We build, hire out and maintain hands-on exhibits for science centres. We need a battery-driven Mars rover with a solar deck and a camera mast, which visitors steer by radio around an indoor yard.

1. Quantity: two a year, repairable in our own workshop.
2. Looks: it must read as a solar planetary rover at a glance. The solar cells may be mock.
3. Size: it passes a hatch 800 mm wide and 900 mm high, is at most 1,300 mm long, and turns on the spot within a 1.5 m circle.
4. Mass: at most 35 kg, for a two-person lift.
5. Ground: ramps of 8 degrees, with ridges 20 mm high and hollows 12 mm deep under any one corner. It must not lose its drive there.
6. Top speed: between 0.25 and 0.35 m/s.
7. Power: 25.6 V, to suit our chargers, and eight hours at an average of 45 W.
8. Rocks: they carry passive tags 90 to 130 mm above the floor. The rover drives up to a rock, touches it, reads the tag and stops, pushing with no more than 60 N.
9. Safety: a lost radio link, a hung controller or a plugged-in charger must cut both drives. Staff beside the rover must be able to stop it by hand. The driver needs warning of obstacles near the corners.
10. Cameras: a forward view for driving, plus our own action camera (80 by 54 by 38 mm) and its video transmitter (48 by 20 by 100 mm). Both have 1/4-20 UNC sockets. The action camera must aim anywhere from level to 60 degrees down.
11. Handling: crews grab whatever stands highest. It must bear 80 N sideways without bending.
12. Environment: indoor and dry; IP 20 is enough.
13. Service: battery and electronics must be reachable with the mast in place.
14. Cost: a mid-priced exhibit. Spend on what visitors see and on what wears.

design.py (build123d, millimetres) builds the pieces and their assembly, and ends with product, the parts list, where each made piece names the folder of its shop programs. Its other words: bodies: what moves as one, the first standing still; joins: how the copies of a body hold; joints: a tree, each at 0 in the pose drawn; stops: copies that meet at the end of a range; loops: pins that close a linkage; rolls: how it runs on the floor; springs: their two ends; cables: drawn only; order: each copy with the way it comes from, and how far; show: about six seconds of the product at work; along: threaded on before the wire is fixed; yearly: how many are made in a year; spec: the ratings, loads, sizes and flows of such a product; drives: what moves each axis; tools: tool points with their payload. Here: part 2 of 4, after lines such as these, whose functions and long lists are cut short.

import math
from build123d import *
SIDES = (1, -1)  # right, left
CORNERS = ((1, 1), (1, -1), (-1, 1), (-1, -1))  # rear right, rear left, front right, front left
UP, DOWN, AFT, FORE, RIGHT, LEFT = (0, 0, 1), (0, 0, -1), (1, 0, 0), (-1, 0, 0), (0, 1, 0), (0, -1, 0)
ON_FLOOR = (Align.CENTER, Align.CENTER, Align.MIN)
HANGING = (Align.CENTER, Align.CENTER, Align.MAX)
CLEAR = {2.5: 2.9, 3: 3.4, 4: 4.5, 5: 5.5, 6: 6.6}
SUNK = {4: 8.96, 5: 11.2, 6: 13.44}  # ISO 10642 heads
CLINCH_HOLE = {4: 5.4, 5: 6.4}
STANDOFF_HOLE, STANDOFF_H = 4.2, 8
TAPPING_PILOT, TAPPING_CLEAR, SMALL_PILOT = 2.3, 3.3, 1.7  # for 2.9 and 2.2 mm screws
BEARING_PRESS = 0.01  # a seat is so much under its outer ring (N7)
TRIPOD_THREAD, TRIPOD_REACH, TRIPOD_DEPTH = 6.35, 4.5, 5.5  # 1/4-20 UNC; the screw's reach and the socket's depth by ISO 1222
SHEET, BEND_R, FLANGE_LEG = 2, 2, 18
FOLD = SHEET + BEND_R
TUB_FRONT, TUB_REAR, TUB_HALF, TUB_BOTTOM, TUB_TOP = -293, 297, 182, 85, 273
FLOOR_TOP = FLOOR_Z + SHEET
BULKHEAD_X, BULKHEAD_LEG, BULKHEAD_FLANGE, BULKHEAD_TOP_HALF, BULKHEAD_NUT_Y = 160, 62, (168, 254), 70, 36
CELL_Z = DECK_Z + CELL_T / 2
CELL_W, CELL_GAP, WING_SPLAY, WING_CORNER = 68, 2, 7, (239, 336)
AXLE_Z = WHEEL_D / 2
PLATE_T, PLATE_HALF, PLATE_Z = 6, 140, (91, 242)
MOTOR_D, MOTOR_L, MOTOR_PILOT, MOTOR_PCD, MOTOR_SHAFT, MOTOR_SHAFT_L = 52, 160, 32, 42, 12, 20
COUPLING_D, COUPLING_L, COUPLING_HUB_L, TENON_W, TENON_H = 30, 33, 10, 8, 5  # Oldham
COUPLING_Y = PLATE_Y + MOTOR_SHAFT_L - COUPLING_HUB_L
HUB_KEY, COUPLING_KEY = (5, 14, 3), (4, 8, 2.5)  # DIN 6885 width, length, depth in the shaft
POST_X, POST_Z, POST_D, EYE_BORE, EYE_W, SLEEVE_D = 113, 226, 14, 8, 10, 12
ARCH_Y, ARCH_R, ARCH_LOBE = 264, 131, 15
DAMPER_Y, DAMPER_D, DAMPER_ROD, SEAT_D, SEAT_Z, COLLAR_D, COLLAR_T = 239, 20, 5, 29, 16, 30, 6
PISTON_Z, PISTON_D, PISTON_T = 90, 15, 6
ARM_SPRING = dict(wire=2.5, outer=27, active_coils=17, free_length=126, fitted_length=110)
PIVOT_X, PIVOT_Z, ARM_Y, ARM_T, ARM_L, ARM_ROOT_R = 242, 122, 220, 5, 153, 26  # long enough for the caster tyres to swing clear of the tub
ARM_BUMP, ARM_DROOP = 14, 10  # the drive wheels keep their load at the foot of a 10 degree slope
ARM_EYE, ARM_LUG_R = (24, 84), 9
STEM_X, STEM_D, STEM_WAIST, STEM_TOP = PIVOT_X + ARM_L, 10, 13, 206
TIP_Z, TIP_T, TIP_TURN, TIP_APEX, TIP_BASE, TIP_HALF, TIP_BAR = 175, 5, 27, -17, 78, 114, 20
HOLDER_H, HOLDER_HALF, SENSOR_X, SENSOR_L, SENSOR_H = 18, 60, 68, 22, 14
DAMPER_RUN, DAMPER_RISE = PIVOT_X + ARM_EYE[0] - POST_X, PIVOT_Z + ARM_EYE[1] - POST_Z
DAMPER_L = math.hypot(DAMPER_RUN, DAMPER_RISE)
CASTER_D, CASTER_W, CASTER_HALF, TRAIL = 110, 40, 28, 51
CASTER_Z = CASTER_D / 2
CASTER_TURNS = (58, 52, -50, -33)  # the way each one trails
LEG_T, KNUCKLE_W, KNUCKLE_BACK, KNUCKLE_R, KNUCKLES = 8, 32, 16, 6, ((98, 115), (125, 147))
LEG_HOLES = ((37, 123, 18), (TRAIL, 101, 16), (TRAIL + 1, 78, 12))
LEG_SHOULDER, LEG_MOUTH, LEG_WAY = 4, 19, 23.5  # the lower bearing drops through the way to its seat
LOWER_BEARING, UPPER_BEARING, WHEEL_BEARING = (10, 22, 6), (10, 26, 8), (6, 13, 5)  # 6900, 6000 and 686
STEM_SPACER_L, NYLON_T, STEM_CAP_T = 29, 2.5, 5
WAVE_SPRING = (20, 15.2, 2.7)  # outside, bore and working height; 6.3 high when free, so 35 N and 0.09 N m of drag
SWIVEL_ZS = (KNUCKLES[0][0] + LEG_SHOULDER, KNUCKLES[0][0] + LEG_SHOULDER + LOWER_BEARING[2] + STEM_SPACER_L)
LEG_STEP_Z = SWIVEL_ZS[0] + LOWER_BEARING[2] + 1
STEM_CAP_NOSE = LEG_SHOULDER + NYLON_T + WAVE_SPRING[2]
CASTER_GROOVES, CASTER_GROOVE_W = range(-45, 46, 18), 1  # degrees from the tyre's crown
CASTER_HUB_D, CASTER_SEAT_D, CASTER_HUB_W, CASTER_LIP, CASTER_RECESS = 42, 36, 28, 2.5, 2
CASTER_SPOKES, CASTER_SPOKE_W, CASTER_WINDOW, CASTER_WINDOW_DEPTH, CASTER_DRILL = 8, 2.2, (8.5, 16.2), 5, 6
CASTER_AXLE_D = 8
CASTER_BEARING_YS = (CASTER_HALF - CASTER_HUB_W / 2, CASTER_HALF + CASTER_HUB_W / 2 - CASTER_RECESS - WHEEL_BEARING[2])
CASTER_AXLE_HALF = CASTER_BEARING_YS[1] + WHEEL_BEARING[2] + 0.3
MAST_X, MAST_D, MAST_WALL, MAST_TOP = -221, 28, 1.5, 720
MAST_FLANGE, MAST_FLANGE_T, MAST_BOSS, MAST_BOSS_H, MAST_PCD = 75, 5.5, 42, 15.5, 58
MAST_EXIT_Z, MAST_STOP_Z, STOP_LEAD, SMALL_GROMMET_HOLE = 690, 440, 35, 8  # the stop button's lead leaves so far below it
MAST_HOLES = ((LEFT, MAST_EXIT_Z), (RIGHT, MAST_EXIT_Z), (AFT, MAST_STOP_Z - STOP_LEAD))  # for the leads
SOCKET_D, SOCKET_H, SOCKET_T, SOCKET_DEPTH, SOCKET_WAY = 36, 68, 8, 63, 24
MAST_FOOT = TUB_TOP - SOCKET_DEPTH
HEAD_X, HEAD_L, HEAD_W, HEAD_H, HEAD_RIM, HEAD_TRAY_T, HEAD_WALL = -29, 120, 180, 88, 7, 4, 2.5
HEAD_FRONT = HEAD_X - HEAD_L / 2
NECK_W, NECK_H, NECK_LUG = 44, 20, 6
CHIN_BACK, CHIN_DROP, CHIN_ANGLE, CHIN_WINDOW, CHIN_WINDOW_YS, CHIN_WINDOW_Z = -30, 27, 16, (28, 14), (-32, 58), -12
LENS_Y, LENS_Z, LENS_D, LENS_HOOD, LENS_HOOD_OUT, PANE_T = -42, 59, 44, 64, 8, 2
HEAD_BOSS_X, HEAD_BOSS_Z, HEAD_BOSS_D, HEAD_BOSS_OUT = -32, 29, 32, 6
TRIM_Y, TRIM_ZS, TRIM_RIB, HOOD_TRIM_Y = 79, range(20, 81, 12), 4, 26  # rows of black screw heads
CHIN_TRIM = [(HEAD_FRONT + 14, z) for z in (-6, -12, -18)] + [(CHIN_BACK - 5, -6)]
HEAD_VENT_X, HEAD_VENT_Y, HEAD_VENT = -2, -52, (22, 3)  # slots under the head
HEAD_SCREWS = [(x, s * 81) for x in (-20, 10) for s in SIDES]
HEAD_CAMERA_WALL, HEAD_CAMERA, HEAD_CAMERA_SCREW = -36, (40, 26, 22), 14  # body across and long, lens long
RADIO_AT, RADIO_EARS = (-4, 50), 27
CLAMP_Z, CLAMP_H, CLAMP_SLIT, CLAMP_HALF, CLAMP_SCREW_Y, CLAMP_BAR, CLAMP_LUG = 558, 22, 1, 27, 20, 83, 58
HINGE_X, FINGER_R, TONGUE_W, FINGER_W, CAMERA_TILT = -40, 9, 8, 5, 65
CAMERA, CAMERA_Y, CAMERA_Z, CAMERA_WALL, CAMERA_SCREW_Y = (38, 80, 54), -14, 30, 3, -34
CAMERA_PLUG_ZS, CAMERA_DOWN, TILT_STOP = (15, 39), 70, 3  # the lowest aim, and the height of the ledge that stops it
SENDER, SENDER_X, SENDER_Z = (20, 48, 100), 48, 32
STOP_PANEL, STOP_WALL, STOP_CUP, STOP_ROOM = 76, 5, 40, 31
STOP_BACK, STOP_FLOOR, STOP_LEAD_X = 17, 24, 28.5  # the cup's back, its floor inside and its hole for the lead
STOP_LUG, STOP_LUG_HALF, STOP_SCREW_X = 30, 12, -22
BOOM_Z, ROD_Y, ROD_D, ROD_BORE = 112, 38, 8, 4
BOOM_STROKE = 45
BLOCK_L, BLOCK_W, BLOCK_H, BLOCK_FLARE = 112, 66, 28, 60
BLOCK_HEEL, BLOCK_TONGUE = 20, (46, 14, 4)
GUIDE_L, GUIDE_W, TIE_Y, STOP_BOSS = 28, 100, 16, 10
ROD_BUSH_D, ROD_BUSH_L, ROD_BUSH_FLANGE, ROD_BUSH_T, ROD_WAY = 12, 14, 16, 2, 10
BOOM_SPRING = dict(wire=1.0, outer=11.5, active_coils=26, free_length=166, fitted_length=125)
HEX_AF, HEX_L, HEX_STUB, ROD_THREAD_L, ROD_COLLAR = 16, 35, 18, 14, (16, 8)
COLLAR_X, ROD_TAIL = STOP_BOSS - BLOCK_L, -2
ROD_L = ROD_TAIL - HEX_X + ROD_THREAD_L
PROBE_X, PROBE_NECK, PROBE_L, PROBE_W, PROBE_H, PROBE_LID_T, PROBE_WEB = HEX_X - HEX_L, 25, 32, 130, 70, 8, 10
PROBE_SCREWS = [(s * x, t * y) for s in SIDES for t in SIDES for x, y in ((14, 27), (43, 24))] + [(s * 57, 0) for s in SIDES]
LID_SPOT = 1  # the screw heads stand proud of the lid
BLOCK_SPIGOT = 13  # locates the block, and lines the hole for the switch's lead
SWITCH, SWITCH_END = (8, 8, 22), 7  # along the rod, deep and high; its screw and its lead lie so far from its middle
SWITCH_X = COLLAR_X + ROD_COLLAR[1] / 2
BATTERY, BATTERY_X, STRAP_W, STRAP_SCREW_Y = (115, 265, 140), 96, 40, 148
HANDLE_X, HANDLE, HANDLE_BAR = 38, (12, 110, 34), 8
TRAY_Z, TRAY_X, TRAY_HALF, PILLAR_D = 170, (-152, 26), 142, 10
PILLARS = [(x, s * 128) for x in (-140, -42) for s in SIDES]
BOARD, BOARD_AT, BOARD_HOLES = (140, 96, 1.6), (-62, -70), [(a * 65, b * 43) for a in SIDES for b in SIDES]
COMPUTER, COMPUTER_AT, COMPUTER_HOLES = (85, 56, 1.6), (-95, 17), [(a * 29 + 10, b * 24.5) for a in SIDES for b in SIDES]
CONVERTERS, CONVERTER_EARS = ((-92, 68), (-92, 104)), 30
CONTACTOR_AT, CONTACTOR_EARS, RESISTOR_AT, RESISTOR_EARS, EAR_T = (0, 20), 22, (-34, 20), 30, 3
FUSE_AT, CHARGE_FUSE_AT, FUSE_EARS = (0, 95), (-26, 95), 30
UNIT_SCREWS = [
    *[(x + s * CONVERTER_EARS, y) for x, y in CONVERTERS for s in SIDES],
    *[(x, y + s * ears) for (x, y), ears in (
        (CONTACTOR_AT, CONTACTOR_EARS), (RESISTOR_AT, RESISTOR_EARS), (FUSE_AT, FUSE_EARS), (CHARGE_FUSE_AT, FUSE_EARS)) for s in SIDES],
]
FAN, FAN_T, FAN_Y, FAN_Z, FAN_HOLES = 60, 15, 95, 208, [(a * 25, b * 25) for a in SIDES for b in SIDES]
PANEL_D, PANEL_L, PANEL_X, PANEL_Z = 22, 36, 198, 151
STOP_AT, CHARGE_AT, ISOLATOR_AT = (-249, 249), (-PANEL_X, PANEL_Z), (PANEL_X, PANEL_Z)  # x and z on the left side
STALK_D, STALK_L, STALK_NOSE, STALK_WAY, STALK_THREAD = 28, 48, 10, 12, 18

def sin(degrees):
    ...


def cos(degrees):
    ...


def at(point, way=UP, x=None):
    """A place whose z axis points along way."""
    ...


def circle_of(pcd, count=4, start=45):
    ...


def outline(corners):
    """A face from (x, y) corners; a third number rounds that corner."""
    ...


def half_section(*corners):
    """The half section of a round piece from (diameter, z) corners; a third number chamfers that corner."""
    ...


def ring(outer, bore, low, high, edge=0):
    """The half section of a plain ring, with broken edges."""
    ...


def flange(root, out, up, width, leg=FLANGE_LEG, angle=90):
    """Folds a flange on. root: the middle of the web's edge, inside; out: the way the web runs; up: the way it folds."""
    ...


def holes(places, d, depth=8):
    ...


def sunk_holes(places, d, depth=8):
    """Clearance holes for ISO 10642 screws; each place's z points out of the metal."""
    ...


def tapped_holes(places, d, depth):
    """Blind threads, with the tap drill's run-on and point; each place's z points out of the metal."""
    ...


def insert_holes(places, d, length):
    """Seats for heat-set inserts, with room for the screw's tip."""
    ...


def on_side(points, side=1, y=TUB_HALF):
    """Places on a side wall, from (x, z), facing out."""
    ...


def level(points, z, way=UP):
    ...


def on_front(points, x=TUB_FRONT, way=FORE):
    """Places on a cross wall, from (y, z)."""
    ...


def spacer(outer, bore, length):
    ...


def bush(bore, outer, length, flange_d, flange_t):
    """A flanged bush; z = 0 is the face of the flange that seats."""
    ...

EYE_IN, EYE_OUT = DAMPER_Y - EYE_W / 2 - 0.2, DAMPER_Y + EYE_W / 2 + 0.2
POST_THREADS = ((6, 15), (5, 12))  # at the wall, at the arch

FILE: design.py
def make_damper_post():
    shoulder, end, journal = EYE_IN - TUB_HALF, ARCH_Y - TUB_HALF, EYE_BORE - 0.06
    with BuildPart() as post:
        revolve(half_section((0, 0), (POST_D, 0, 0.5), (POST_D, shoulder, 0.5), (journal, shoulder), (journal, end, 0.4), (0, end)), Axis.Z)
        tapped_holes([at((0, 0, 0), DOWN)], *POST_THREADS[0])
        tapped_holes([(0, 0, end)], *POST_THREADS[1])
    return post.part


def make_post_sleeve():
    return spacer(SLEEVE_D, EYE_BORE + 0.1, ARCH_Y - EYE_OUT)


def make_eye_sleeve():
    shoulder, end, journal = EYE_IN - ARM_Y - ARM_T / 2, EYE_OUT - ARM_Y - ARM_T / 2, EYE_BORE - 0.06
    with BuildPart() as sleeve:
        revolve(half_section((5.2, 0), (SLEEVE_D, 0, 0.3), (SLEEVE_D, shoulder, 0.3), (journal, shoulder), (journal, end, 0.4), (5.2, end)), Axis.Z)
    return sleeve.part


def damper_length(swing):
    """Between the eyes, with the arm lifted by so many degrees."""
    x, z = ARM_EYE
    return math.hypot(PIVOT_X + x * cos(swing) - z * sin(swing) - POST_X, PIVOT_Z + x * sin(swing) + z * cos(swing) - POST_Z)


BUMP, DROOP = DAMPER_L - damper_length(ARM_BUMP), damper_length(-ARM_DROOP) - DAMPER_L
COLLAR_Z = SEAT_Z + ARM_SPRING["fitted_length"]


def damper_eye(z):
    with BuildSketch(Plane.XZ) as eye:
        with Locations((0, z)):
            Circle(8)
    extrude(eye.sketch, EYE_W / 2, both=True)
    holes([at((0, 0, z), RIGHT)], EYE_BORE)


def make_damper_rod():
    """Eye, spring seat, rod and piston; z runs from this eye to the other."""
    with BuildPart() as rod:
        revolve(half_section(
            (0, 6), (9, 6), (9, SEAT_Z - 7), (SEAT_D, SEAT_Z - 3), (SEAT_D, SEAT_Z), (21, SEAT_Z), (21, SEAT_Z + 4, 1), (DAMPER_ROD, SEAT_Z + 4),
            (DAMPER_ROD, PISTON_Z), (PISTON_D, PISTON_Z), (PISTON_D, PISTON_Z + PISTON_T), (0, PISTON_Z + PISTON_T)), Axis.Z)
        damper_eye(0)
    return rod.part


def make_damper_body():
    low, high, bore = PISTON_Z - DROOP, PISTON_Z + PISTON_T + BUMP, PISTON_D + 0.1
    with BuildPart() as body:
        revolve(half_section(
            (DAMPER_ROD + 0.1, low - 12), (DAMPER_D, low - 12, 2), (DAMPER_D, DAMPER_L - 14, 2), (9, DAMPER_L - 11), (9, DAMPER_L - 6), (0, DAMPER_L - 6),
            (0, high), (bore, high), (bore, low), (DAMPER_ROD + 0.1, low)), Axis.Z)
        damper_eye(DAMPER_L)
    return body.part


def make_spring_collar():
    with BuildPart() as collar:
        revolve(half_section((DAMPER_D, 0), (COLLAR_D, 0, 0.5), (COLLAR_D, COLLAR_T, 0.5), (DAMPER_D, COLLAR_T)), Axis.Z)
        holes([at((COLLAR_D / 2, 0, COLLAR_T / 2), AFT)], 3, 8)  # for its locking screw
    return collar.part


def coil_spring(sizes):
    with BuildPart() as spring:
        revolve(ring(sizes["outer"], sizes["outer"] - 2 * sizes["wire"], 0, sizes["fitted_length"]), Axis.Z)
    return spring.part


def make_arm_spring():
    return coil_spring(ARM_SPRING)


# ---------------------------------------------------------------- casters

def make_caster_leg():
    """The origin is on the floor under the stem; the axle trails along +x."""
    (bottom, lower_top), (upper_bottom, top), front, boss = *KNUCKLES, -KNUCKLE_W / 2, 12
    with BuildPart() as leg:
        with BuildSketch(Plane.XZ):
            with BuildLine():
                Polyline((KNUCKLE_BACK, bottom), (0, bottom), (0, top), (KNUCKLE_BACK, top))
                crown = TangentArc((KNUCKLE_BACK, top), (TRAIL + 18, bottom), tangent=AFT)
                Line(crown @ 1, (TRAIL + boss, CASTER_Z))
                ThreePointArc((TRAIL + boss, CASTER_Z), (TRAIL, CASTER_Z - boss), (TRAIL - boss, CASTER_Z))
                throat = (TRAIL - boss, bottom - (TRAIL - boss - KNUCKLE_BACK))
                Line((TRAIL - boss, CASTER_Z), throat)
                TangentArc(throat, (KNUCKLE_BACK, bottom), tangent=RIGHT)
            make_face()
        extrude(amount=LEG_T / 2, both=True)
        with BuildSketch(Plane.XY.offset(bottom)):
            add(outline([(front, front, KNUCKLE_R), (KNUCKLE_BACK, front), (KNUCKLE_BACK, -front), (front, -front, KNUCKLE_R)]))
        extrude(amount=top - bottom)
        with BuildSketch(Plane.XZ):
            with Locations((KNUCKLE_BACK + 5 - KNUCKLE_W, (lower_top + upper_bottom) / 2)):
                SlotOverall(2 * KNUCKLE_W, upper_bottom - lower_top)
        extrude(amount=KNUCKLE_W, both=True, mode=Mode.SUBTRACT)
        lower, upper = (bearing[1] - BEARING_PRESS for bearing in (LOWER_BEARING, UPPER_BEARING))
        revolve(half_section(
            (0, bottom), (LEG_MOUTH, bottom), (LEG_MOUTH, SWIVEL_ZS[0]), (lower, SWIVEL_ZS[0]), (lower, LEG_STEP_Z, 0.5), (LEG_WAY, LEG_STEP_Z),
            (LEG_WAY, SWIVEL_ZS[1]), (upper, SWIVEL_ZS[1]), (upper, top - 0.5), (upper + 1, top), (0, top)), Axis.Z, mode=Mode.SUBTRACT)
        for x, z, d in (*LEG_HOLES, (TRAIL, CASTER_Z, CASTER_AXLE_D)):
            holes([at((x, 0, z), RIGHT)], d)
    return leg.part


SPACER_COLLAR = (2, 5)  # from and to, inside the lower knuckle


def make_stem_spacer():
    """Its collar keeps it on the axis until the stem goes in."""
    bore, collar, (low, high) = STEM_D + 0.2, LEG_WAY - 0.5, SPACER_COLLAR
    with BuildPart() as tube:
        revolve(half_section(
            (bore, 0, 0.3), (STEM_WAIST, 0), (STEM_WAIST, low), (collar, low, 0.5), (collar, high, 0.5), (STEM_WAIST, high), (STEM_WAIST, STEM_SPACER_L),
            (bore, STEM_SPACER_L, 0.3)), Axis.Z)
    return tube.part


def make_stem_cap():
    """Clamps the swivel bearings to the stem, and seats and centres the wave spring under the friction washer; z = 0 is its nose."""
    low, pilot, step = -STEM_CAP_NOSE - STEM_CAP_T, WAVE_SPRING[1] - 0.4, 2 - STEM_CAP_NOSE
    with BuildPart() as cap:
        revolve(half_section(
            (0, low), (24, low, 1), (24, -STEM_CAP_NOSE), (pilot, -STEM_CAP_NOSE), (pilot, step, 0.4), (12.8, step), (12.8, 0, 0.4), (0, 0)), Axis.Z)
        sunk_holes([at((0, 0, low), DOWN)], 6, -low)
    return cap.part


CASTER_AXLE_THREAD = 10


def make_caster_axle():
    end, shoulder, journal, seat = CASTER_AXLE_HALF, CASTER_BEARING_YS[0], WHEEL_BEARING[0], CASTER_AXLE_D - 0.03
    with BuildPart() as axle:
        revolve(half_section(
            (0, -end), (journal, -end, 0.3), (journal, -shoulder), (seat, -shoulder, 0.3), (seat, LEG_T / 2), (11, LEG_T / 2), (11, LEG_T / 2 + 3, 0.3),
            (seat, LEG_T / 2 + 3), (seat, shoulder, 0.3), (journal, shoulder), (journal, end, 0.3), (0, end)), Axis.Z)
        tapped_holes([at((0, 0, s * end), (0, 0, s)) for s in SIDES], 4, CASTER_AXLE_THREAD)
    return axle.part


def caster_windows():
    with BuildSketch() as windows:
        Circle(CASTER_WINDOW[1])
        Circle(CASTER_WINDOW[0], mode=Mode.SUBTRACT)
        with PolarLocations(CASTER_WINDOW[1], CASTER_SPOKES, 180 / CASTER_SPOKES):
            Rectangle(2 * CASTER_WINDOW[1], CASTER_SPOKE_W, mode=Mode.SUBTRACT)
        fillet(windows.vertices(), 1.7)
    return windows.sketch


def make_caster_hub():
    """z = 0 is the tyre's middle; the spokes face +z."""
    half, seat, width = CASTER_HUB_W / 2, WHEEL_BEARING[1] - BEARING_PRESS, WHEEL_BEARING[2]
    inner, outer = (y - CASTER_HALF for y in CASTER_BEARING_YS)
    with BuildPart() as hub:
        revolve(half_section(
            (seat, -half, 0.3), (CASTER_HUB_D, -half, 0.5), (CASTER_HUB_D, CASTER_LIP - half), (CASTER_SEAT_D, CASTER_LIP - half),
            (CASTER_SEAT_D, half - CASTER_LIP),
            (CASTER_HUB_D, half - CASTER_LIP), (CASTER_HUB_D, half, 0.5), (seat, half, 0.3), (seat, outer), (11, outer), (11, inner + width),
            (seat, inner + width)), Axis.Z)
        extrude(Pos(0, 0, half) * caster_windows(), -CASTER_WINDOW_DEPTH, mode=Mode.SUBTRACT)
        holes(circle_of(sum(CASTER_WINDOW), CASTER_SPOKES, 0), CASTER_DRILL, CASTER_HUB_W)
    return hub.part


def make_caster_tyre():
    with BuildPart() as tyre:
        with BuildSketch(Plane.XZ):
            with Locations(((CASTER_D - CASTER_W) / 2, 0)):
                Circle(CASTER_W / 2)
            with Locations(*[((CASTER_D - CASTER_W + CASTER_W * cos(angle)) / 2, CASTER_W / 2 * sin(angle)) for angle in CASTER_GROOVES]):
                Circle(CASTER_GROOVE_W / 2, mode=Mode.SUBTRACT)
            Rectangle(CASTER_HUB_D + 0.2, CASTER_W, mode=Mode.SUBTRACT)
            with Locations((CASTER_SEAT_D / 2 - 0.5, 0)):  # the bead, stretched by 3 % onto the hub
                Rectangle(6, CASTER_HUB_W - 2 * CASTER_LIP, align=(Align.MIN, Align.CENTER))
        revolve(axis=Axis.Z)
    return tyre.part


# ---------------------------------------------------------------- mast and head

MAST_SEAT = MAST_D + 0.2
MAST_SET_SCREWS, MAST_SET_Z = (AFT, LEFT), 10.5


def make_mast():
    with BuildPart() as mast:
        revolve(ring(MAST_D, MAST_D - 2 * MAST_WALL, 0, MAST_TOP - MAST_FOOT), Axis.Z)
        holes([at(Vector(way) * MAST_D / 2 + (0, 0, z - MAST_FOOT), way) for way, z in MAST_HOLES], SMALL_GROMMET_HOLE, 5)
    return mast.part


def make_mast_flange():
    with BuildPart() as foot:
        revolve(half_section(
            (MAST_SEAT, 0, 0.5), (MAST_FLANGE, 0, 0.3), (MAST_FLANGE, MAST_FLANGE_T, 1), (MAST_BOSS, MAST_FLANGE_T), (MAST_BOSS, MAST_BOSS_H, 1),
            (MAST_SEAT, MAST_BOSS_H, 0.8)), Axis.Z)
        holes(circle_of(MAST_PCD), CLEAR[5])
        holes([at(Vector(way) * MAST_BOSS / 2 + (0, 0, MAST_SET_Z), way) for way in MAST_SET_SCREWS], 4, 10)
    return foot.part


def make_mast_socket():
    """Hangs under the deck frame, which it and the mast flange clamp between them; the mast stands on its ledge."""
    with BuildPart() as socket:
        revolve(half_section(
            (MAST_SEAT, 0, 0.8), (MAST_FLANGE, 0, 0.3), (MAST_FLANGE, -SOCKET_T, 0.5), (SOCKET_D + 6, -SOCKET_T), (SOCKET_D, -SOCKET_T - 3),
            (SOCKET_D, -SOCKET_H, 1),
            (SOCKET_WAY, -SOCKET_H, 1), (SOCKET_WAY, -SOCKET_DEPTH), (MAST_SEAT, -SOCKET_DEPTH)), Axis.Z)
        holes(circle_of(MAST_PCD), 5, SOCKET_T)
    return socket.part


NECK_SCREWS = [at((0, s * NECK_W / 2, -NECK_H / 2), (0, s, 0)) for s in SIDES]
LUG_SCREW = at((NECK_W / 2 + NECK_LUG, 0, -NECK_H / 2 - 2), AFT)
CHIN_HALF = HEAD_W / 2 - 2
CHIN_SCREWS = [place for s in SIDES for place in on_side(CHIN_TRIM, s, CHIN_HALF)]
TRIM_SCREWS = {
    "front": on_front([(TRIM_Y, z) for z in TRIM_ZS], HEAD_FRONT),
    "hood": on_front([(LENS_Y + s * HOOD_TRIM_Y, z - 4) for s in SIDES for z in TRIM_ZS[:3]], HEAD_FRONT - LENS_HOOD_OUT),
    "rear": on_front([(s * TRIM_Y, z) for s in SIDES for z in TRIM_ZS], HEAD_FRONT + HEAD_L, AFT),
}
HEAD_CAMERA_SCREWS = [(LENS_Y + s * HEAD_CAMERA_SCREW, LENS_Z + s * HEAD_CAMERA_SCREW) for s in SIDES]
RADIO_SCREWS = [(RADIO_AT[0] + s * RADIO_EARS, RADIO_AT[1]) for s in SIDES]
RADIO_Z = HEAD_TRAY_T + 8


def make_head_tray():
    """The rim that carries the cover, with the neck for the mast and the chin with its two mock windows."""
    front, slope = HEAD_FRONT + 2, math.tan(math.radians(CHIN_ANGLE))
    rise = lambda x: -CHIN_DROP + (x - front) * slope
    with BuildPart() as tray:
        with BuildSketch():
            with Locations((HEAD_X, 0)):
                RectangleRounded(HEAD_L + 2 * HEAD_RIM, HEAD_W + 2 * HEAD_RIM, 3)
        extrude(amount=HEAD_TRAY_T)
        with BuildSketch(Plane.XY.offset(HEAD_TRAY_T)):  # a lip that locates the cover
            with Locations((HEAD_X, 0)):
                RectangleRounded(HEAD_L - 2 * HEAD_WALL - 1, HEAD_W - 2 * HEAD_WALL - 1, 2)
                Rectangle(HEAD_L - 2 * HEAD_WALL - 5, HEAD_W - 2 * HEAD_WALL - 5, mode=Mode.SUBTRACT)
            with Locations(*HEAD_SCREWS):
                Rectangle(14, 16, mode=Mode.SUBTRACT)
        extrude(amount=3)
        with BuildSketch():
            RectangleRounded(NECK_W, NECK_W, 6)
        extrude(amount=-NECK_H)
        with Locations(LUG_SCREW):
            Cylinder(6, NECK_LUG + 1, align=HANGING)
        extrude(Plane.XZ * outline([(front, 0), (front, rise(front)), (CHIN_BACK, rise(CHIN_BACK)), (CHIN_BACK, 0)]), CHIN_HALF, both=True)
        ends = (HEAD_FRONT - HEAD_RIM, CHIN_BACK + 3)
        extrude(Plane.XZ * outline([(x, rise(x)) for x in ends] + [(x, rise(x) - 3) for x in reversed(ends)]), HEAD_W / 2 + HEAD_RIM, both=True)
        room = (front + 5, HEAD_CAMERA_WALL - 4)
        extrude(Plane.XZ * outline([(x, rise(x)) for x in room] + [(x, HEAD_TRAY_T) for x in reversed(room)]), CHIN_HALF - 5, both=True, mode=Mode.SUBTRACT)
        with BuildSketch(Plane.YZ.offset(front)):
            with Locations(*[(y, CHIN_WINDOW_Z) for y in CHIN_WINDOW_YS]):
                Rectangle(CHIN_WINDOW[0] + 0.4, CHIN_WINDOW[1] + 0.4)
        extrude(amount=PANE_T + 0.5, mode=Mode.SUBTRACT)
        holes(CHIN_SCREWS, SMALL_PILOT)
        with BuildSketch():
            with Locations((HEAD_VENT_X, HEAD_VENT_Y)), GridLocations(0, 2 * HEAD_VENT[1] + 1, 1, 6):
                SlotOverall(*HEAD_VENT)
        extrude(amount=HEAD_TRAY_T, mode=Mode.SUBTRACT)
        extrude(Plane.XZ.offset(-LENS_Y) * outline([(HEAD_CAMERA_WALL + x, z)
            for x, z in ((0, 1), (10, 1), (4, 30), (4, LENS_Z + 20), (0, LENS_Z + 20))]), 20, both=True)
        holes(on_front(HEAD_CAMERA_SCREWS, HEAD_CAMERA_WALL), CLEAR[3])
        holes(on_front([(LENS_Y, LENS_Z)], HEAD_CAMERA_WALL), 14)
        with Locations(*level(RADIO_SCREWS, 1)):
            Cylinder(4, RADIO_Z - 1, align=ON_FLOOR)
        holes(level(RADIO_SCREWS, RADIO_Z), TAPPING_PILOT, 9)
        revolve(half_section((0, -NECK_H), (MAST_D + 2, -NECK_H), (MAST_D + 0.4, 1 - NECK_H), (MAST_D + 0.4, 0), (22, 0), (22, HEAD_TRAY_T),
            (0, HEAD_TRAY_T)), Axis.Z, mode=Mode.SUBTRACT)
        holes(NECK_SCREWS, 6, 9)  # M5 inserts
        holes([LUG_SCREW], 6, 9 + NECK_LUG)
        holes(HEAD_SCREWS, CLEAR[4], HEAD_TRAY_T)
    return tray.part


def make_head_cover():
    low, hood_front = HEAD_TRAY_T, HEAD_FRONT - LENS_HOOD_OUT
    with BuildPart() as cover:
        with Locations((HEAD_X, 0, low)):
            Box(HEAD_L, HEAD_W, HEAD_H, align=ON_FLOOR)
        fillet(cover.edges().group_by(Axis.Z)[1] + cover.edges().group_by(Axis.Z)[2], 4)
        with BuildSketch(Plane.YZ.offset(HEAD_FRONT + 5)):  # the hood round the lens
            hood = [(LENS_Y - LENS_HOOD / 2, low + 4), (LENS_Y + LENS_HOOD / 2, low + 4)]
            add(outline(hood + [(y, low + HEAD_H - 1, 26) for y, _ in reversed(hood)]))
        extrude(amount=-5 - LENS_HOOD_OUT)
        with BuildSketch(Plane.XZ):  # a mock tilt bearing on each side
            with Locations((HEAD_BOSS_X, HEAD_BOSS_Z)):
                Circle(HEAD_BOSS_D / 2)
        extrude(amount=HEAD_W / 2 + HEAD_BOSS_OUT, both=True)
        chamfer([cover.faces().sort_by(Axis.Y)[end].edge() for end in (0, -1)], 1)
        with BuildSketch(Plane.XY.offset(low)):
            with Locations((HEAD_X, 0)):
                RectangleRounded(HEAD_L - 2 * HEAD_WALL, HEAD_W - 2 * HEAD_WALL, 1.5)
        extrude(amount=HEAD_H - HEAD_WALL, mode=Mode.SUBTRACT)
        with Locations(*[(x, y + math.copysign(1, y), low) for x, y in HEAD_SCREWS]):
            Box(11, 13, 14, align=ON_FLOOR)
        insert_holes(level(HEAD_SCREWS, low), 4, 6)
        holes(on_front([(LENS_Y, LENS_Z)], hood_front), LENS_D - 6, 12)
        holes(on_front([(LENS_Y, LENS_Z)], hood_front), LENS_D + 0.4, PANE_T + 1)
        rib_x = HEAD_L / 2 - HEAD_WALL - TRIM_RIB / 2 + 0.5
        with Locations(*[(HEAD_X + a * rib_x, s * TRIM_Y, TRIM_ZS[0] - 6) for a, s in CORNERS[:3]]):  # a rib behind each row of screws
            Box(TRIM_RIB + 1, 9, low + HEAD_H - TRIM_ZS[0] + 4, align=ON_FLOOR)
        holes([place for row in TRIM_SCREWS.values() for place in row], TAPPING_PILOT)
    return cover.part


def make_lens_window():
    with BuildPart() as pane:
        Cylinder(LENS_D / 2, PANE_T, align=ON_FLOOR)
    return pane.part


def make_chin_window():
    with BuildPart() as pane:
        Box(*CHIN_WINDOW, PANE_T, align=ON_FLOOR)
    return pane.part


def make_head_camera():
    """It looks along +z; z = 0 is its back."""
    across, body, lens = HEAD_CAMERA
    with BuildPart() as camera:
        with BuildSketch():
            RectangleRounded(across, across, 4)
        extrude(amount=body)
        Cylinder(16, body + lens, align=ON_FLOOR)
        holes([(s * HEAD_CAMERA_SCREW, s * HEAD_CAMERA_SCREW) for s in SIDES], 3, 7)
    return camera.part


def eared_box(length, width, height, ears, hole):
    """A bought unit in a case with a screw ear at each end."""
    with BuildPart() as unit:
        with BuildSketch():
            RectangleRounded(2 * ears + 10, 14, 3)
        extrude(amount=EAR_T)
        with BuildSketch():
            RectangleRounded(length, width, 3)
        extrude(amount=height)
        holes([(s * ears, 0) for s in SIDES], hole)
    return unit.part


def make_radio():
    return eared_box(44, 34, 14, RADIO_EARS, TAPPING_CLEAR)


# ---------------------------------------------------------------- camera mount

CLAMP_SCREWS = [(s * CLAMP_SCREW_Y, 0) for s in SIDES]
CLAMP_FRONT, FINGER_OUT = -MAST_D / 2 - 9, TONGUE_W / 2 + FINGER_W
TILT_WASHER, TONGUE_PLAY = (15, 5.3, 1), 0.8  # a rubber washer beside the tongue grips it and takes up the sintered sizes
CLAMP_NUT_X, NUT_POCKET = -7, 8.4
TILT_NUT = at((HINGE_X, -FINGER_OUT, 0), LEFT, AFT)


def make_front_clamp():
    right = [(-CLAMP_SLIT, CLAMP_HALF), (-16, CLAMP_HALF, 3), (CLAMP_FRONT, 12, 3)]
    with BuildPart() as clamp:
        extrude(outline(right + [(x, -y, *r) for x, y, *r in reversed(right)]), CLAMP_H / 2, both=True)
        with BuildSketch(Plane.XZ):
            with Locations((HINGE_X, 0)):
                Circle(FINGER_R)
                Rectangle(CLAMP_FRONT + 2 - HINGE_X, 2 * FINGER_R, align=(Align.MIN, Align.CENTER))
        extrude(amount=FINGER_OUT, both=True)
        with Locations((HINGE_X - 4, TONGUE_PLAY / 2, 0)):
            Box(2 * FINGER_R + 18, TONGUE_W + TONGUE_PLAY, CLAMP_H, mode=Mode.SUBTRACT)
        with Locations((HINGE_X + FINGER_R, TONGUE_PLAY / 2, TILT_STOP)):  # the ledge that ends the tilt both ways
            Box(8, TONGUE_W + TONGUE_PLAY, FINGER_R - TILT_STOP, align=(Align.MIN, Align.CENTER, Align.MIN))
        with BuildSketch(Plane(TILT_NUT)):  # a pocket that keeps the tilt nut from turning
            Circle(7.5)
            RegularPolygon(NUT_POCKET / 2, 6, major_radius=False, mode=Mode.SUBTRACT)
        extrude(amount=4)
        holes([(0, 0)], MAST_D, CLAMP_H)
        holes([at((HINGE_X, 0, 0), RIGHT)], 5.3, CLAMP_HALF)
        holes(on_front(CLAMP_SCREWS, 0), CLEAR[5], CLAMP_HALF)
        with BuildSketch(Plane.YZ.offset(CLAMP_NUT_X)):
            with Locations(*CLAMP_SCREWS):
                RegularPolygon(NUT_POCKET / 2, 6, major_radius=False, rotation=90)
        extrude(amount=CLAMP_FRONT, mode=Mode.SUBTRACT)
    return clamp.part


def make_rear_clamp():
    """Its bar carries the video transmitter."""
    right = [(CLAMP_SLIT, CLAMP_HALF), (16, CLAMP_HALF, 2), (22, 14), (CLAMP_LUG - 8, 14), (CLAMP_LUG - 8, CLAMP_HALF - 1, 2),
        (CLAMP_LUG, CLAMP_HALF - 1, 2), (CLAMP_LUG, 14), (CLAMP_BAR, 14, 4)]
    with BuildPart() as clamp:
        extrude(outline(right + [(x, -y, *r) for x, y, *r in reversed(right)]), CLAMP_H / 2, both=True)
        with Locations((SENDER_X, 0, 0)):
            Box(16, 26, SENDER_Z, align=ON_FLOOR)
        holes([(0, 0)], MAST_D, CLAMP_H)
        holes(on_front(CLAMP_SCREWS, 0), CLEAR[5], CLAMP_BAR)
        holes([(SENDER_X, 0)], 6.8, SENDER_Z)
    return clamp.part


def make_camera_frame():
    """The origin is the tilt hinge; the camera stands along z and looks along -x."""
    depth, width, height = CAMERA
    middle = (CAMERA_Y, CAMERA_Z + height / 2)
    with BuildPart() as frame:
        with BuildSketch(Plane.XZ):
            Circle(FINGER_R)
            Rectangle(2 * FINGER_R, CAMERA_Z - 2, align=(Align.CENTER, Align.MIN))
            with Locations(Rot(0, 0, -CAMERA_DOWN) * Pos(0, TILT_STOP)):  # the heel that meets the clamp's ledge
                Rectangle(FINGER_R + 3.5, 7, align=(Align.MIN, Align.MAX))
        extrude(amount=TONGUE_W / 2, both=True)
        with Locations((0, 0, CAMERA_Z - 2)):
            Box(2 * FINGER_R + 4, 2 * FINGER_OUT + 8, 10, align=HANGING)
        with BuildSketch(Plane.YZ.offset(-depth / 2 + 6)):
            with Locations(middle):
                RectangleRounded(width + 2 * CAMERA_WALL, height + 2 * CAMERA_WALL, 7)
        extrude(amount=depth - 6 + 2)
        with BuildSketch(Plane.YZ.offset(depth / 2)):
            with Locations((CAMERA_Y, middle[1] + 0.2)):
                RectangleRounded(width + 0.6, height + 0.4, 4)
        extrude(amount=-depth, mode=Mode.SUBTRACT)
        with BuildSketch(Plane.YZ.offset(depth / 2)):
            with Locations(middle):
                RectangleRounded(width - 10, height - 10, 3)
        extrude(amount=2, mode=Mode.SUBTRACT)
        holes([at((0, CAMERA_Y - width / 2, CAMERA_Z + z), RIGHT) for z in CAMERA_PLUG_ZS], 12, 5)  # for the plugs
        holes([at((0, 0, 0), RIGHT)], 5.3)
        holes([(0, CAMERA_SCREW_Y, CAMERA_Z)], 6.8, CAMERA_WALL)
    return frame.part


def make_action_camera():
    depth, width, height = CAMERA
    with BuildPart() as camera:
        with BuildSketch(Plane.YZ):
            with Locations((CAMERA_Y, CAMERA_Z + height / 2)):
                RectangleRounded(width, height, 5)
        extrude(amount=depth / 2, both=True)
        with BuildSketch(Plane.YZ):
            with Locations((CAMERA_Y - width / 2 + 18, CAMERA_Z + height - 17)):
                RectangleRounded(30, 30, 5)
        extrude(amount=-depth / 2 - 9)
        holes([at((-depth / 2 - 9, CAMERA_Y - width / 2 + 18, CAMERA_Z + height - 17), FORE)], 20, 1.5)
        holes([(0, CAMERA_SCREW_Y, CAMERA_Z)], TRIPOD_THREAD, TRIPOD_DEPTH)  # 1/4-20 UNC
    return camera.part


def make_video_transmitter():
    with BuildPart() as case:
        Box(*SENDER, align=ON_FLOOR)
        fillet(case.edges(), 3)
        with BuildSketch(Plane.XY.offset(SENDER[2])):  # its button
            SlotOverall(14, 7, rotation=90)
        extrude(amount=2)
        holes([(0, 0)], TRIPOD_THREAD, TRIPOD_DEPTH)  # 1/4-20 UNC
    return case.part


def make_stop_holder():
    """A slit collar on the mast; its cup carries the second stop button, whose lead comes in from below."""
    cup, wall = at((0, 0, 0), AFT, UP), STOP_PANEL - STOP_WALL
    with BuildPart() as holder:
        Cylinder(STOP_CUP / 2, CLAMP_H)
        Box(STOP_LUG, 2 * STOP_LUG_HALF, CLAMP_H, align=(Align.MAX, Align.CENTER, Align.CENTER))
        Box(STOP_BACK + 3, 32, CLAMP_H, align=(Align.MIN, Align.CENTER, Align.CENTER))
        with Locations(cup * Pos(0, 0, STOP_BACK)):
            Cylinder(STOP_CUP / 2, STOP_PANEL - STOP_BACK, align=ON_FLOOR)
        chamfer(holder.faces().sort_by(Axis.X)[-1].edges(), 1)
        with Locations(cup * Pos(0, 0, STOP_FLOOR)):
            Cylinder(STOP_ROOM / 2, wall - 4 - STOP_FLOOR, align=ON_FLOOR, mode=Mode.SUBTRACT)
        with Locations(cup * Pos(0, 0, wall)):  # the panel nut's way in from below
            Box(STOP_CUP, 26.4, 5, align=(Align.MAX, Align.CENTER, Align.MAX), mode=Mode.SUBTRACT)
        with BuildSketch(Plane(cup * Pos(0, 0, wall))):  # a pocket that keeps the panel nut from turning
            RegularPolygon(13.2, 6, major_radius=False)
        extrude(amount=-5, mode=Mode.SUBTRACT)
        holes([cup * Pos(0, 0, STOP_PANEL)], PANEL_D + 0.3, STOP_WALL + 1)
        holes([at((STOP_LEAD_X, 0, -STOP_CUP / 2), DOWN)], SMALL_GROMMET_HOLE)  # for the lead
        holes([(0, 0)], MAST_D, CLAMP_H)
        Box(STOP_LUG + 1, 2 * CLAMP_SLIT, 2 * CLAMP_H, align=(Align.MAX, Align.CENTER, Align.CENTER), mode=Mode.SUBTRACT)  # the slit
        holes([at((STOP_SCREW_X, 0, 0), RIGHT)], CLEAR[5], 2 * STOP_LUG_HALF)
    return holder.part


def make_thumb_screw(d, length, knob, height):
    with BuildPart() as screw:
        revolve(half_section((0, -length), (d, -length, 0.5), (d, 0), (knob * 0.6, 0), (knob * 0.6, height * 0.4), (knob, height * 0.4, 1),
            (knob, height, 1), (0, height)), Axis.Z)
        with PolarLocations(knob / 2 + 1, 8):
            Hole(knob / 8, height)
    return screw.part


# ---------------------------------------------------------------- boom

TIES, RODS = ([(s * y, 0) for s in SIDES] for y in (TIE_Y, ROD_Y))
SWITCH_FACE = ROD_Y - ROD_COLLAR[0] / 2 - 1
SWITCH_SEAT, LUG_L = SWITCH_FACE - SWITCH[1], ROD_BUSH_L + ROD_BUSH_T


def make_boom_block():
    """The origin is on the front wall. The rods' tails run in the flared end; their collars run in a channel on each side, whose end is their stop."""
    right = [(0, GUIDE_W / 2), (-LUG_L, GUIDE_W / 2, 10), (-BLOCK_FLARE, BLOCK_W / 2, 30), (-BLOCK_L, BLOCK_W / 2)]
    channel_end = COLLAR_X + ROD_COLLAR[1] + BOOM_STROKE
    with BuildPart() as block:
        extrude(outline(right + [(x, -y, *r) for x, y, *r in reversed(right)]), BLOCK_H / 2, both=True)
        fillet([edge for edge in block.edges() if abs(edge.center().Z) > 1 and abs(edge.center().Y) > 1], 2)
        heel = [(0, -BLOCK_H / 2), (0, -BLOCK_HEEL), (-LUG_L / 2, -BLOCK_HEEL), (-2 * LUG_L, -BLOCK_H / 2)]
        extrude(Plane.XZ * outline(heel), BLOCK_W / 2, both=True)
        with BuildSketch(Plane.YZ.offset(-BLOCK_L)):  # locates the guide
            SlotOverall(*BLOCK_TONGUE[:2])
        extrude(amount=-BLOCK_TONGUE[2])
        chamfer(block.faces().sort_by(Axis.X)[0].edges(), 0.6)
        for end, floor, height in ((channel_end, SWITCH_FACE, ROD_COLLAR[0] + 2), (-LUG_L - 10, ROD_Y - ROD_WAY / 2, ROD_WAY)):
            with Locations(*[(-BLOCK_L, s * (floor + 12), 0) for s in SIDES]):
                Box(BLOCK_L + end, 24, height, align=(Align.MIN, Align.CENTER, Align.CENTER), mode=Mode.SUBTRACT)
        holes(on_front(RODS, 0), ROD_BUSH_D, LUG_L + 10)
        holes(on_front(RODS, 0), ROD_BUSH_FLANGE + 0.6, ROD_BUSH_T)
        holes(on_front(TIES, 0), CLEAR[6], BLOCK_L + BLOCK_TONGUE[2])
        with BuildSketch(Plane.XY.offset(-BLOCK_HEEL)):  # the way for the switch's lead
            with Locations((-BLOCK_L / 2 - 4, 0)):
                RectangleRounded(BLOCK_L - 24, 20, 5)
        extrude(amount=BLOCK_HEEL + BLOCK_H / 2 - 4, mode=Mode.SUBTRACT)
        with Locations((SWITCH_X, SWITCH_SEAT, 0)):
            Box(SWITCH[0] + 0.6, 2 * SWITCH[1], SWITCH[2] + 0.6, align=(Align.CENTER, Align.MIN, Align.CENTER), mode=Mode.SUBTRACT)
        holes([at((SWITCH_X, SWITCH_SEAT, -SWITCH_END), RIGHT)], TAPPING_PILOT, 12)
        holes([at((SWITCH_X, SWITCH_SEAT, SWITCH_END), RIGHT)], 4, 12)
        revolve(Rot(0, 90, 0) * half_section((0, 0), (BLOCK_SPIGOT, 0), (BLOCK_SPIGOT, SHEET + PLATE_T + 1, 1), (0, SHEET + PLATE_T + 1)), Axis.X)
        holes(on_front([(0, 0)], 0), SMALL_GROMMET_HOLE, 18)
    return block.part


def make_boom_guide():
    """The origin is on the block's nose; its two bosses reach into the block's channels, and the collars rest on them."""
    width, height, depth = BLOCK_TONGUE
    with BuildPart() as guide:
        Box(GUIDE_L, GUIDE_W, BLOCK_H, align=(Align.MAX, Align.CENTER, Align.CENTER))
        fillet(guide.edges().filter_by(Axis.X), 7)
        with BuildSketch(Plane.YZ):
            with Locations(*RODS):
                Circle(ROD_COLLAR[0] / 2 + 0.5)
        extrude(amount=STOP_BOSS)
        with BuildSketch(Plane.YZ):
            SlotOverall(width + 0.4, height + 0.4)
        extrude(amount=-depth - 0.5, mode=Mode.SUBTRACT)
        holes(on_front(RODS, 0), ROD_BUSH_D, GUIDE_L)
        holes(on_front(TIES, 0), CLEAR[6], GUIDE_L)
    return guide.part


def make_rod_bush():
    return bush(ROD_D + 0.2, ROD_BUSH_D + 0.08, ROD_BUSH_L, ROD_BUSH_FLANGE, ROD_BUSH_T)


def make_boom_rod():
    """A tube, threaded M8 at z = 0 and set in its sleeve with thread lock; the reader's lead runs through the right one.
    It slides in two bushes, at the guide's nose and the block's tail, and passes the front wall as the boom goes in."""
    with BuildPart() as rod:
        revolve(half_section((ROD_BORE, 0), (ROD_D, 0, 0.8), (ROD_D, ROD_L, 0.5), (ROD_BORE, ROD_L, 0.5)), Axis.Z)
    return rod.part

def make_rod_sleeve():
    """Joins a rod to the boom head: M8 inside at z = 0, M10 x 1 outside at the far end."""
    with BuildPart() as sleeve:
        with BuildSketch():
            RegularPolygon(HEX_AF / 2, 6, major_radius=False)
        extrude(amount=HEX_L)
        revolve(half_section((0, HEX_L), (8.4, HEX_L), (8.4, HEX_L + 2), (10, HEX_L + 2), (10, HEX_L + HEX_STUB, 0.7), (0, HEX_L + HEX_STUB)), Axis.Z)
        tapped_holes([at((0, 0, 0), DOWN)], 8, ROD_THREAD_L + 3)
        holes([(0, 0)], ROD_BORE, HEX_L + HEX_STUB)
    return sleeve.part


def make_boom_spring():
    return coil_spring(BOOM_SPRING)


def make_rod_collar():
    with BuildPart() as collar:  # DIN 705
        revolve(ring(ROD_COLLAR[0], ROD_D, 0, ROD_COLLAR[1], 0.3), Axis.Z)
        holes([at((ROD_COLLAR[0] / 2, 0, ROD_COLLAR[1] / 2), AFT)], 4, 6)
    return collar.part


def make_boom_switch():
    """It faces the right collar at rest and loses it for good after 5 mm, so that a pressed boom and a broken lead read alike."""
    with BuildPart() as switch:
        Box(SWITCH[2], SWITCH[0], SWITCH[1], align=ON_FLOOR)
        holes([(-SWITCH_END, 0, 0)], TAPPING_CLEAR, SWITCH[1])
        holes([(-SWITCH_END, 0, SWITCH[1])], 6, 3)
    return switch.part


PROBE_FACE = PROBE_NECK + PROBE_L


def make_boom_head():
    """z runs forward from the sleeves' shoulders."""
    with BuildPart() as head:
        with BuildSketch(Plane.XY.offset(PROBE_NECK)):
            SlotOverall(PROBE_W, PROBE_H)
        extrude(amount=PROBE_L)
        fillet(head.faces().sort_by(Axis.Z)[0].edges(), 6)
        chamfer(head.faces().sort_by(Axis.Z)[-1].edges(), 1)  # the seam at the lid
        with BuildSketch():
            with Locations(*RODS):
                Circle(15)
        extrude(amount=PROBE_NECK)
        with Locations((0, 0, 4)):
            Box(2 * ROD_Y, 26, PROBE_NECK - 4, align=ON_FLOOR)
        with BuildSketch(Plane.XY.offset(PROBE_NECK + 4)):
            SlotOverall(PROBE_W - 7, PROBE_H - 7)
            with Locations(*PROBE_SCREWS):
                Circle(5.5, mode=Mode.SUBTRACT)
        extrude(amount=PROBE_L, mode=Mode.SUBTRACT)
        holes(level(RODS, PROBE_NECK + 5), 24, PROBE_NECK + 5 - PROBE_WEB)
        holes(RODS, 10.5, PROBE_WEB)
        holes(level(PROBE_SCREWS, PROBE_FACE), TAPPING_PILOT, 12)
    return head.part


def make_boom_lid():
    with BuildPart() as lid:
        with BuildSketch():
            SlotOverall(PROBE_W - 1, PROBE_H - 1)
        extrude(amount=PROBE_LID_T)
        fillet(lid.faces().sort_by(Axis.Z)[-1].edges(), 4)
        chamfer(lid.faces().sort_by(Axis.Z)[0].edges(), 0.5)
        with BuildSketch():  # the reader's seat
            RectangleRounded(61, 37, 2)
        extrude(amount=PROBE_LID_T - 3, mode=Mode.SUBTRACT)
        holes(PROBE_SCREWS, TAPPING_CLEAR, PROBE_LID_T)
        holes(level(PROBE_SCREWS, PROBE_LID_T), 6, LID_SPOT)
    return lid.part


def make_tag_reader():
    with BuildPart() as reader:
        with BuildSketch():
            RectangleRounded(60, 36, 2)
        extrude(amount=-10)
    return reader.part


# ---------------------------------------------------------------- electrics, all

def make_battery_tray():
    lip = BATTERY[0] / 2 + 1 - BEND_R
    with BuildPart() as tray:
        with BuildSketch():
            Rectangle(2 * lip, BATTERY[1] - 10)
            RectangleRounded(STRAP_W, 2 * STRAP_SCREW_Y + 20, 4)
        extrude(amount=SHEET)
        for s in SIDES:
            flange((s * lip, 0, SHEET), (s, 0, 0), UP, BATTERY[1] - 10)
        holes([(0, s * STRAP_SCREW_Y) for s in SIDES], CLEAR[5] + 0.5)
    return tray.part


PAD, PAD_T = 6, 4  # the foam pad as cut, and squeezed


def make_battery_strap():
    half, top = BATTERY[1] / 2 + 1, BATTERY[2] + PAD_T
    with BuildPart() as strap:
        with Locations((0, 0, top)):
            Box(STRAP_W, 2 * (half - BEND_R), SHEET, align=ON_FLOOR)
        for s in SIDES:
            flange((0, s * (half - BEND_R), top), (0, s, 0), DOWN, STRAP_W, top - BEND_R - FOLD)
            flange((0, s * (half + SHEET), FOLD), DOWN, (0, s, 0), STRAP_W, STRAP_SCREW_Y + 10 - half - FOLD)
        holes([(0, s * STRAP_SCREW_Y) for s in SIDES], CLEAR[5] + 0.5)
    return strap.part


def make_battery_pad():
    with BuildPart() as pad:
        Box(STRAP_W, BATTERY[1] - 65, PAD, align=HANGING)
    return pad.part


BATTERY_SOCKET = (-38, 100)


def make_battery():
    with BuildPart() as pack:
        Box(*BATTERY, align=ON_FLOOR)
        fillet(pack.edges(), 4)
        with Locations((*BATTERY_SOCKET, BATTERY[2])):
            Box(24, 36, 14, align=ON_FLOOR)
        width, length, height = HANDLE
        for s in SIDES:  # a handle on each side of the strap
            with BuildSketch(Plane.YZ.offset(s * HANDLE_X)):
                with Locations((0, BATTERY[2])):
                    RectangleRounded(length, 2 * height, 14)
                    RectangleRounded(length - 2 * HANDLE_BAR, 2 * (height - HANDLE_BAR), 6, mode=Mode.SUBTRACT)
            extrude(amount=width / 2, both=True)
    return pack.part


def moved(points, by):
    return [(x + by[0], y + by[1]) for x, y in points]


def make_electronics_tray():
    length, middle, half = TRAY_X[1] - TRAY_X[0], sum(TRAY_X) / 2, TRAY_HALF - FOLD
    with BuildPart() as tray:
        with Locations((middle, 0, 0)):
            Box(length, 2 * half, SHEET, align=ON_FLOOR)
        for s in SIDES:
            flange((middle, s * half, 0), (0, s, 0), DOWN, length, 11)
        holes(PILLARS, CLEAR[4])
        holes(moved(BOARD_HOLES, BOARD_AT) + moved(COMPUTER_HOLES, COMPUTER_AT), STANDOFF_HOLE)
        holes(UNIT_SCREWS, CLINCH_HOLE[4])
    return tray.part


PILLAR_L, PILLAR_THREAD = TRAY_Z - FLOOR_TOP, 10


def make_tray_pillar():
    with BuildPart() as pillar:
        Cylinder(PILLAR_D / 2, PILLAR_L, align=ON_FLOOR)
        tapped_holes([at((0, 0, 0), DOWN), at((0, 0, PILLAR_L))], 4, PILLAR_THREAD)
    return pillar.part


def make_control_board():
    with BuildPart() as board:
        Box(*BOARD, align=ON_FLOOR)
        holes(BOARD_HOLES, 3.2)
    return board.part


def make_computer():
    with BuildPart() as computer:
        Box(*COMPUTER, align=ON_FLOOR)
        with Locations((-33, 0, COMPUTER[2])):
            Box(19, 52, 15, align=ON_FLOOR)  # USB and network sockets
        with Locations((12, 0, COMPUTER[2])):
            Box(36, 32, 10, align=ON_FLOOR)  # heat sink
        holes(COMPUTER_HOLES, 2.7)  # 58 x 49
    return computer.part


def make_converter():
    return eared_box(48, 32, 20, CONVERTER_EARS, CLEAR[4])


def make_contactor():
    return eared_box(32, 32, 38, CONTACTOR_EARS, CLEAR[4])


def make_brake_resistor():
    return eared_box(50, 16, 16, RESISTOR_EARS, CLEAR[4])


def make_fuse_holder():
    return eared_box(48, 20, 26, FUSE_EARS, CLEAR[4])


def make_fan():
    with BuildPart() as fan:
        with BuildSketch():
            RectangleRounded(FAN, FAN, 4)
            Circle(FAN / 2 - 2, mode=Mode.SUBTRACT)
            Circle(13)
            with PolarLocations(FAN / 4, 4):
                Rectangle(FAN / 2 - 2, 3)
        extrude(amount=FAN_T)
        holes(FAN_HOLES, CLEAR[4], FAN_T)
    return fan.part


def panel_unit(*head):
    """A unit for a 22 mm panel hole; z = 0 is the panel's face, and head its outline outside."""
    with BuildPart() as unit:
        revolve(half_section((0, -PANEL_L), (PANEL_D - 3, -PANEL_L), (PANEL_D - 3, -16), (PANEL_D, -16), (PANEL_D, 0), *head, (0, head[-1][1])), Axis.Z)
    return unit.part


STALK_FLOOR = STALK_L - PANEL_L - 2


def make_stop_stalk():
    """Brings the stop button out past the coil-over, to where a palm meets it under the deck's edge; z = 0 is the side wall's outer face."""
    core, relief = PANEL_D - 1, PANEL_D - 1.6
    point = (core - STALK_WAY) / 2 / math.tan(math.radians(70))
    with BuildPart() as stalk:
        revolve(half_section(
            (STALK_WAY, -STALK_NOSE, 0.5), (PANEL_D, -STALK_NOSE, 0.7), (PANEL_D, -2), (relief, -2), (relief, 0), (STALK_D, 0), (STALK_D, STALK_L, 0.5),
            (PANEL_D, STALK_L), (PANEL_D, STALK_L - STALK_THREAD), (core, STALK_L - STALK_THREAD), (core, STALK_FLOOR), (STALK_WAY, STALK_FLOOR - point)), Axis.Z)
    return stalk.part


def make_stop_button():
    return panel_unit((28, 0), (28, 5), (18, 5), (18, 11), (36, 11), (36, 20, 4))


def make_charge_socket():
    return panel_unit((28, 0), (28, 3), (21, 3), (21, 12, 1))


def make_isolator():
    return panel_unit((30, 0), (30, 4), (20, 4), (16, 18, 2))


def make_grommet(hole, wall, bore, outer, height):
    """z = 0 is the wall's outer face."""
    with BuildPart() as grommet:
        revolve(half_section((bore, -wall - 1.5), (hole + 3, -wall - 1.5), (hole + 3, -wall), (hole, -wall), (hole, 0), (outer, 0), (outer, 1.5),
            (bore + 3, height), (bore, height)), Axis.Z)
    return grommet.part


# ---------------------------------------------------------------- standard parts

def shank(d, length, top=0):
    return (0, -length), (d, -length, 0.1 * d), (d, top)


def hex_socket(z, across, depth):
    with BuildSketch(Plane.XY.offset(z)) as socket:
        RegularPolygon(across / 2, 6, major_radius=False)
    extrude(socket.sketch, -depth, mode=Mode.SUBTRACT)


def button_screw(d, length):
    head, key = {3: (5.7, 2), 4: (7.6, 2.5), 5: (9.5, 3), 6: (10.5, 4)}[d]
    with BuildPart() as screw:
        revolve(half_section(*shank(d, length), (head, 0), (head, 0.1 * d), (0.8 * head, 0.37 * d), (0.5 * head, 0.55 * d), (0, 0.55 * d)), Axis.Z)
        hex_socket(0.55 * d, key, 0.33 * d)
    return screw.part


def cap_screw(d, length):
    head, key = {2.5: (4.5, 2), 3: (5.5, 2.5), 4: (7, 3), 5: (8.5, 4), 6: (10, 5)}[d]
    with BuildPart() as screw:
        revolve(half_section(*shank(d, length), (head, 0), (head, d, 0.08 * d), (0, d)), Axis.Z)
        hex_socket(d, key, 0.55 * d)
    return screw.part


def sunk_screw(d, length):
    with BuildPart() as screw:
        revolve(half_section(*shank(d, length, (d - SUNK[d]) / 2), (SUNK[d], 0), (0, 0)), Axis.Z)
        hex_socket(0, {4: 2.5, 5: 3, 6: 4}[d], 0.45 * d)
    return screw.part


def set_screw(d, length):
    with BuildPart() as screw:
        revolve(half_section(*shank(d, length), (0, 0)), Axis.Z)
        hex_socket(0, d / 2, 2)
    return screw.part


def tapping_screw(length, d=2.9):
    head, height = {2.2: (4.2, 1.8), 2.9: (5.5, 2.4)}[d]
    with BuildPart() as screw:
        revolve(half_section((0, -length), (0.2 * d, -length), (d, 0.8 * d - length), (d, 0), (head, 0), (head, height, 0.4 * height), (0, height)), Axis.Z)
        with Locations((0, 0, height)), PolarLocations(0, 2, angular_range=180):
            Box(d, 0.25 * d, height, mode=Mode.SUBTRACT)
    return screw.part


def nut(d, across, height, lock=0):
    with BuildPart() as part:
        with BuildSketch():
            RegularPolygon(across / 2, 6, major_radius=False)
        extrude(amount=height)
        if lock:
            Cylinder(0.46 * across, height + lock, align=ON_FLOOR)
        holes([(0, 0)], d, height + lock)
    return part.part


def round_part(section):
    with BuildPart() as part:
        revolve(section, Axis.Z)
    return part.part


def washer(outer, bore, thickness):
    return round_part(ring(outer, bore, 0, thickness))


def clinch_nut(d):
    body = {4: 7.9, 5: 8.7}[d]
    return round_part(half_section((d, -0.9), (CLINCH_HOLE[d], -0.9), (CLINCH_HOLE[d], 0), (body, 0), (body, 2), (d, 2)))


def insert(d, length):
    return round_part(ring(d + 1, d, -length, 0))


def rivet():
    grip, head = 2 * SHEET, ((7, 0), (5.6, 1.4), (3, 2.2), (0, 2.4))
    return round_part(half_section(*[(d, -grip - z) for d, z in reversed(head)], (4, -grip), (4, 0), *head))


def inner_ring(bearing):
    bore, outer, width = bearing
    return round_part(ring(bore + 0.32 * (outer - bore), bore, 0, width))


def outer_ring(bearing):
    bore, outer, width = bearing
    return round_part(ring(outer, bore + 0.32 * (outer - bore) + 0.6, 0, width))


# ---------------------------------------------------------------- places

def on_axle(y, out=1):
    """The right and the left place at y on the drive axle; z points out, or in if out is -1."""
    return [at((0, s * y, AXLE_Z), (0, s * out, 0), (-s, 0, 0)) for s in SIDES]


def round_axle(points, y, out=1):
    return [place * Pos(*p) for place in on_axle(y, out) for p in points]


def at_corners(x, y, z, out=1):
    return [at((a * x, s * y, z), (0, s * out, 0)) for a, s in CORNERS]


def wing_cell(side, row):
    return Pos(WING_CORNER[0], side * WING_CORNER[1], CELL_Z) * Rot(0, 0, side * WING_SPLAY) * Pos(0, -side * (CELL_W / 2 + row * (CELL_W + CELL_GAP)))


ARMS = [at((a * PIVOT_X, s * ARM_Y, PIVOT_Z), (0, -a, 0), (a, 0, 0)) for a, s in CORNERS]
TIPS = [at((a * STEM_X, s * ARM_Y, TIP_Z), UP, (a * cos(TIP_TURN), s * sin(TIP_TURN), 0)) for a, s in CORNERS]
SENSORS = [tip * at((SENSOR_X, s * HOLDER_HALF, -SENSOR_H / 2), (0, s, 0), AFT) for tip in TIPS for s in SIDES]
DAMPERS = [at((a * POST_X, s * DAMPER_Y, POST_Z), (a * DAMPER_RUN, 0, DAMPER_RISE), (-DAMPER_RISE, 0, a * DAMPER_RUN)) for a, s in CORNERS]
COLLARS = [at((damper * Pos(0, 0, COLLAR_Z)).position, damper.z_axis.direction, (0, s, 0)) for damper, (_, s) in zip(DAMPERS, CORNERS)]
LEGS = [Pos(a * STEM_X, s * ARM_Y) * Rot(0, 0, turn) for (a, s), turn in zip(CORNERS, CASTER_TURNS)]
CASTER_WHEELS = [leg * at((TRAIL, 0, CASTER_Z), (0, s, 0), AFT) for leg in LEGS for s in SIDES]
EYE_X, EYE_Z = PIVOT_X + ARM_EYE[0], PIVOT_Z + ARM_EYE[1]
HEAD = Pos(MAST_X, 0, MAST_TOP)
CLAMP = Pos(MAST_X, 0, CLAMP_Z)
MAST_STOP = at((MAST_X, 0, MAST_STOP_Z), AFT, UP)
STOP_MOUNT = Pos(MAST_X, 0, MAST_STOP_Z)
CAMERA_PLACE = CLAMP * Pos(HINGE_X, 0, 0) * Rot(0, -CAMERA_TILT, 0)
BOOM = Pos(TUB_FRONT, 0, BOOM_Z)
PROBE = BOOM * at((PROBE_X, 0, 0), FORE, RIGHT)
BOOM_SWITCH = BOOM * at((SWITCH_X, SWITCH_SEAT, 0), RIGHT, UP)
FAN_PLACE = at((-BULKHEAD_X - SHEET, -FAN_Y, FAN_Z), FORE, RIGHT)
STRAP_SCREWS = [(BATTERY_X, s * STRAP_SCREW_Y) for s in SIDES]
BOARD_Z = TRAY_Z + STANDOFF_H
STALK, CHARGE_SOCKET, ISOLATOR = on_side([STOP_AT, CHARGE_AT, ISOLATOR_AT], -1)
MOTOR_HUBS = [place * Rot(0, 0, 90) for place in on_axle(COUPLING_Y)]
AXLE_HUBS = on_axle(COUPLING_Y + COUPLING_L, -1)
KEY_TOP = MOTOR_SHAFT / 2 - COUPLING_KEY[2] + COUPLING_KEY[0]
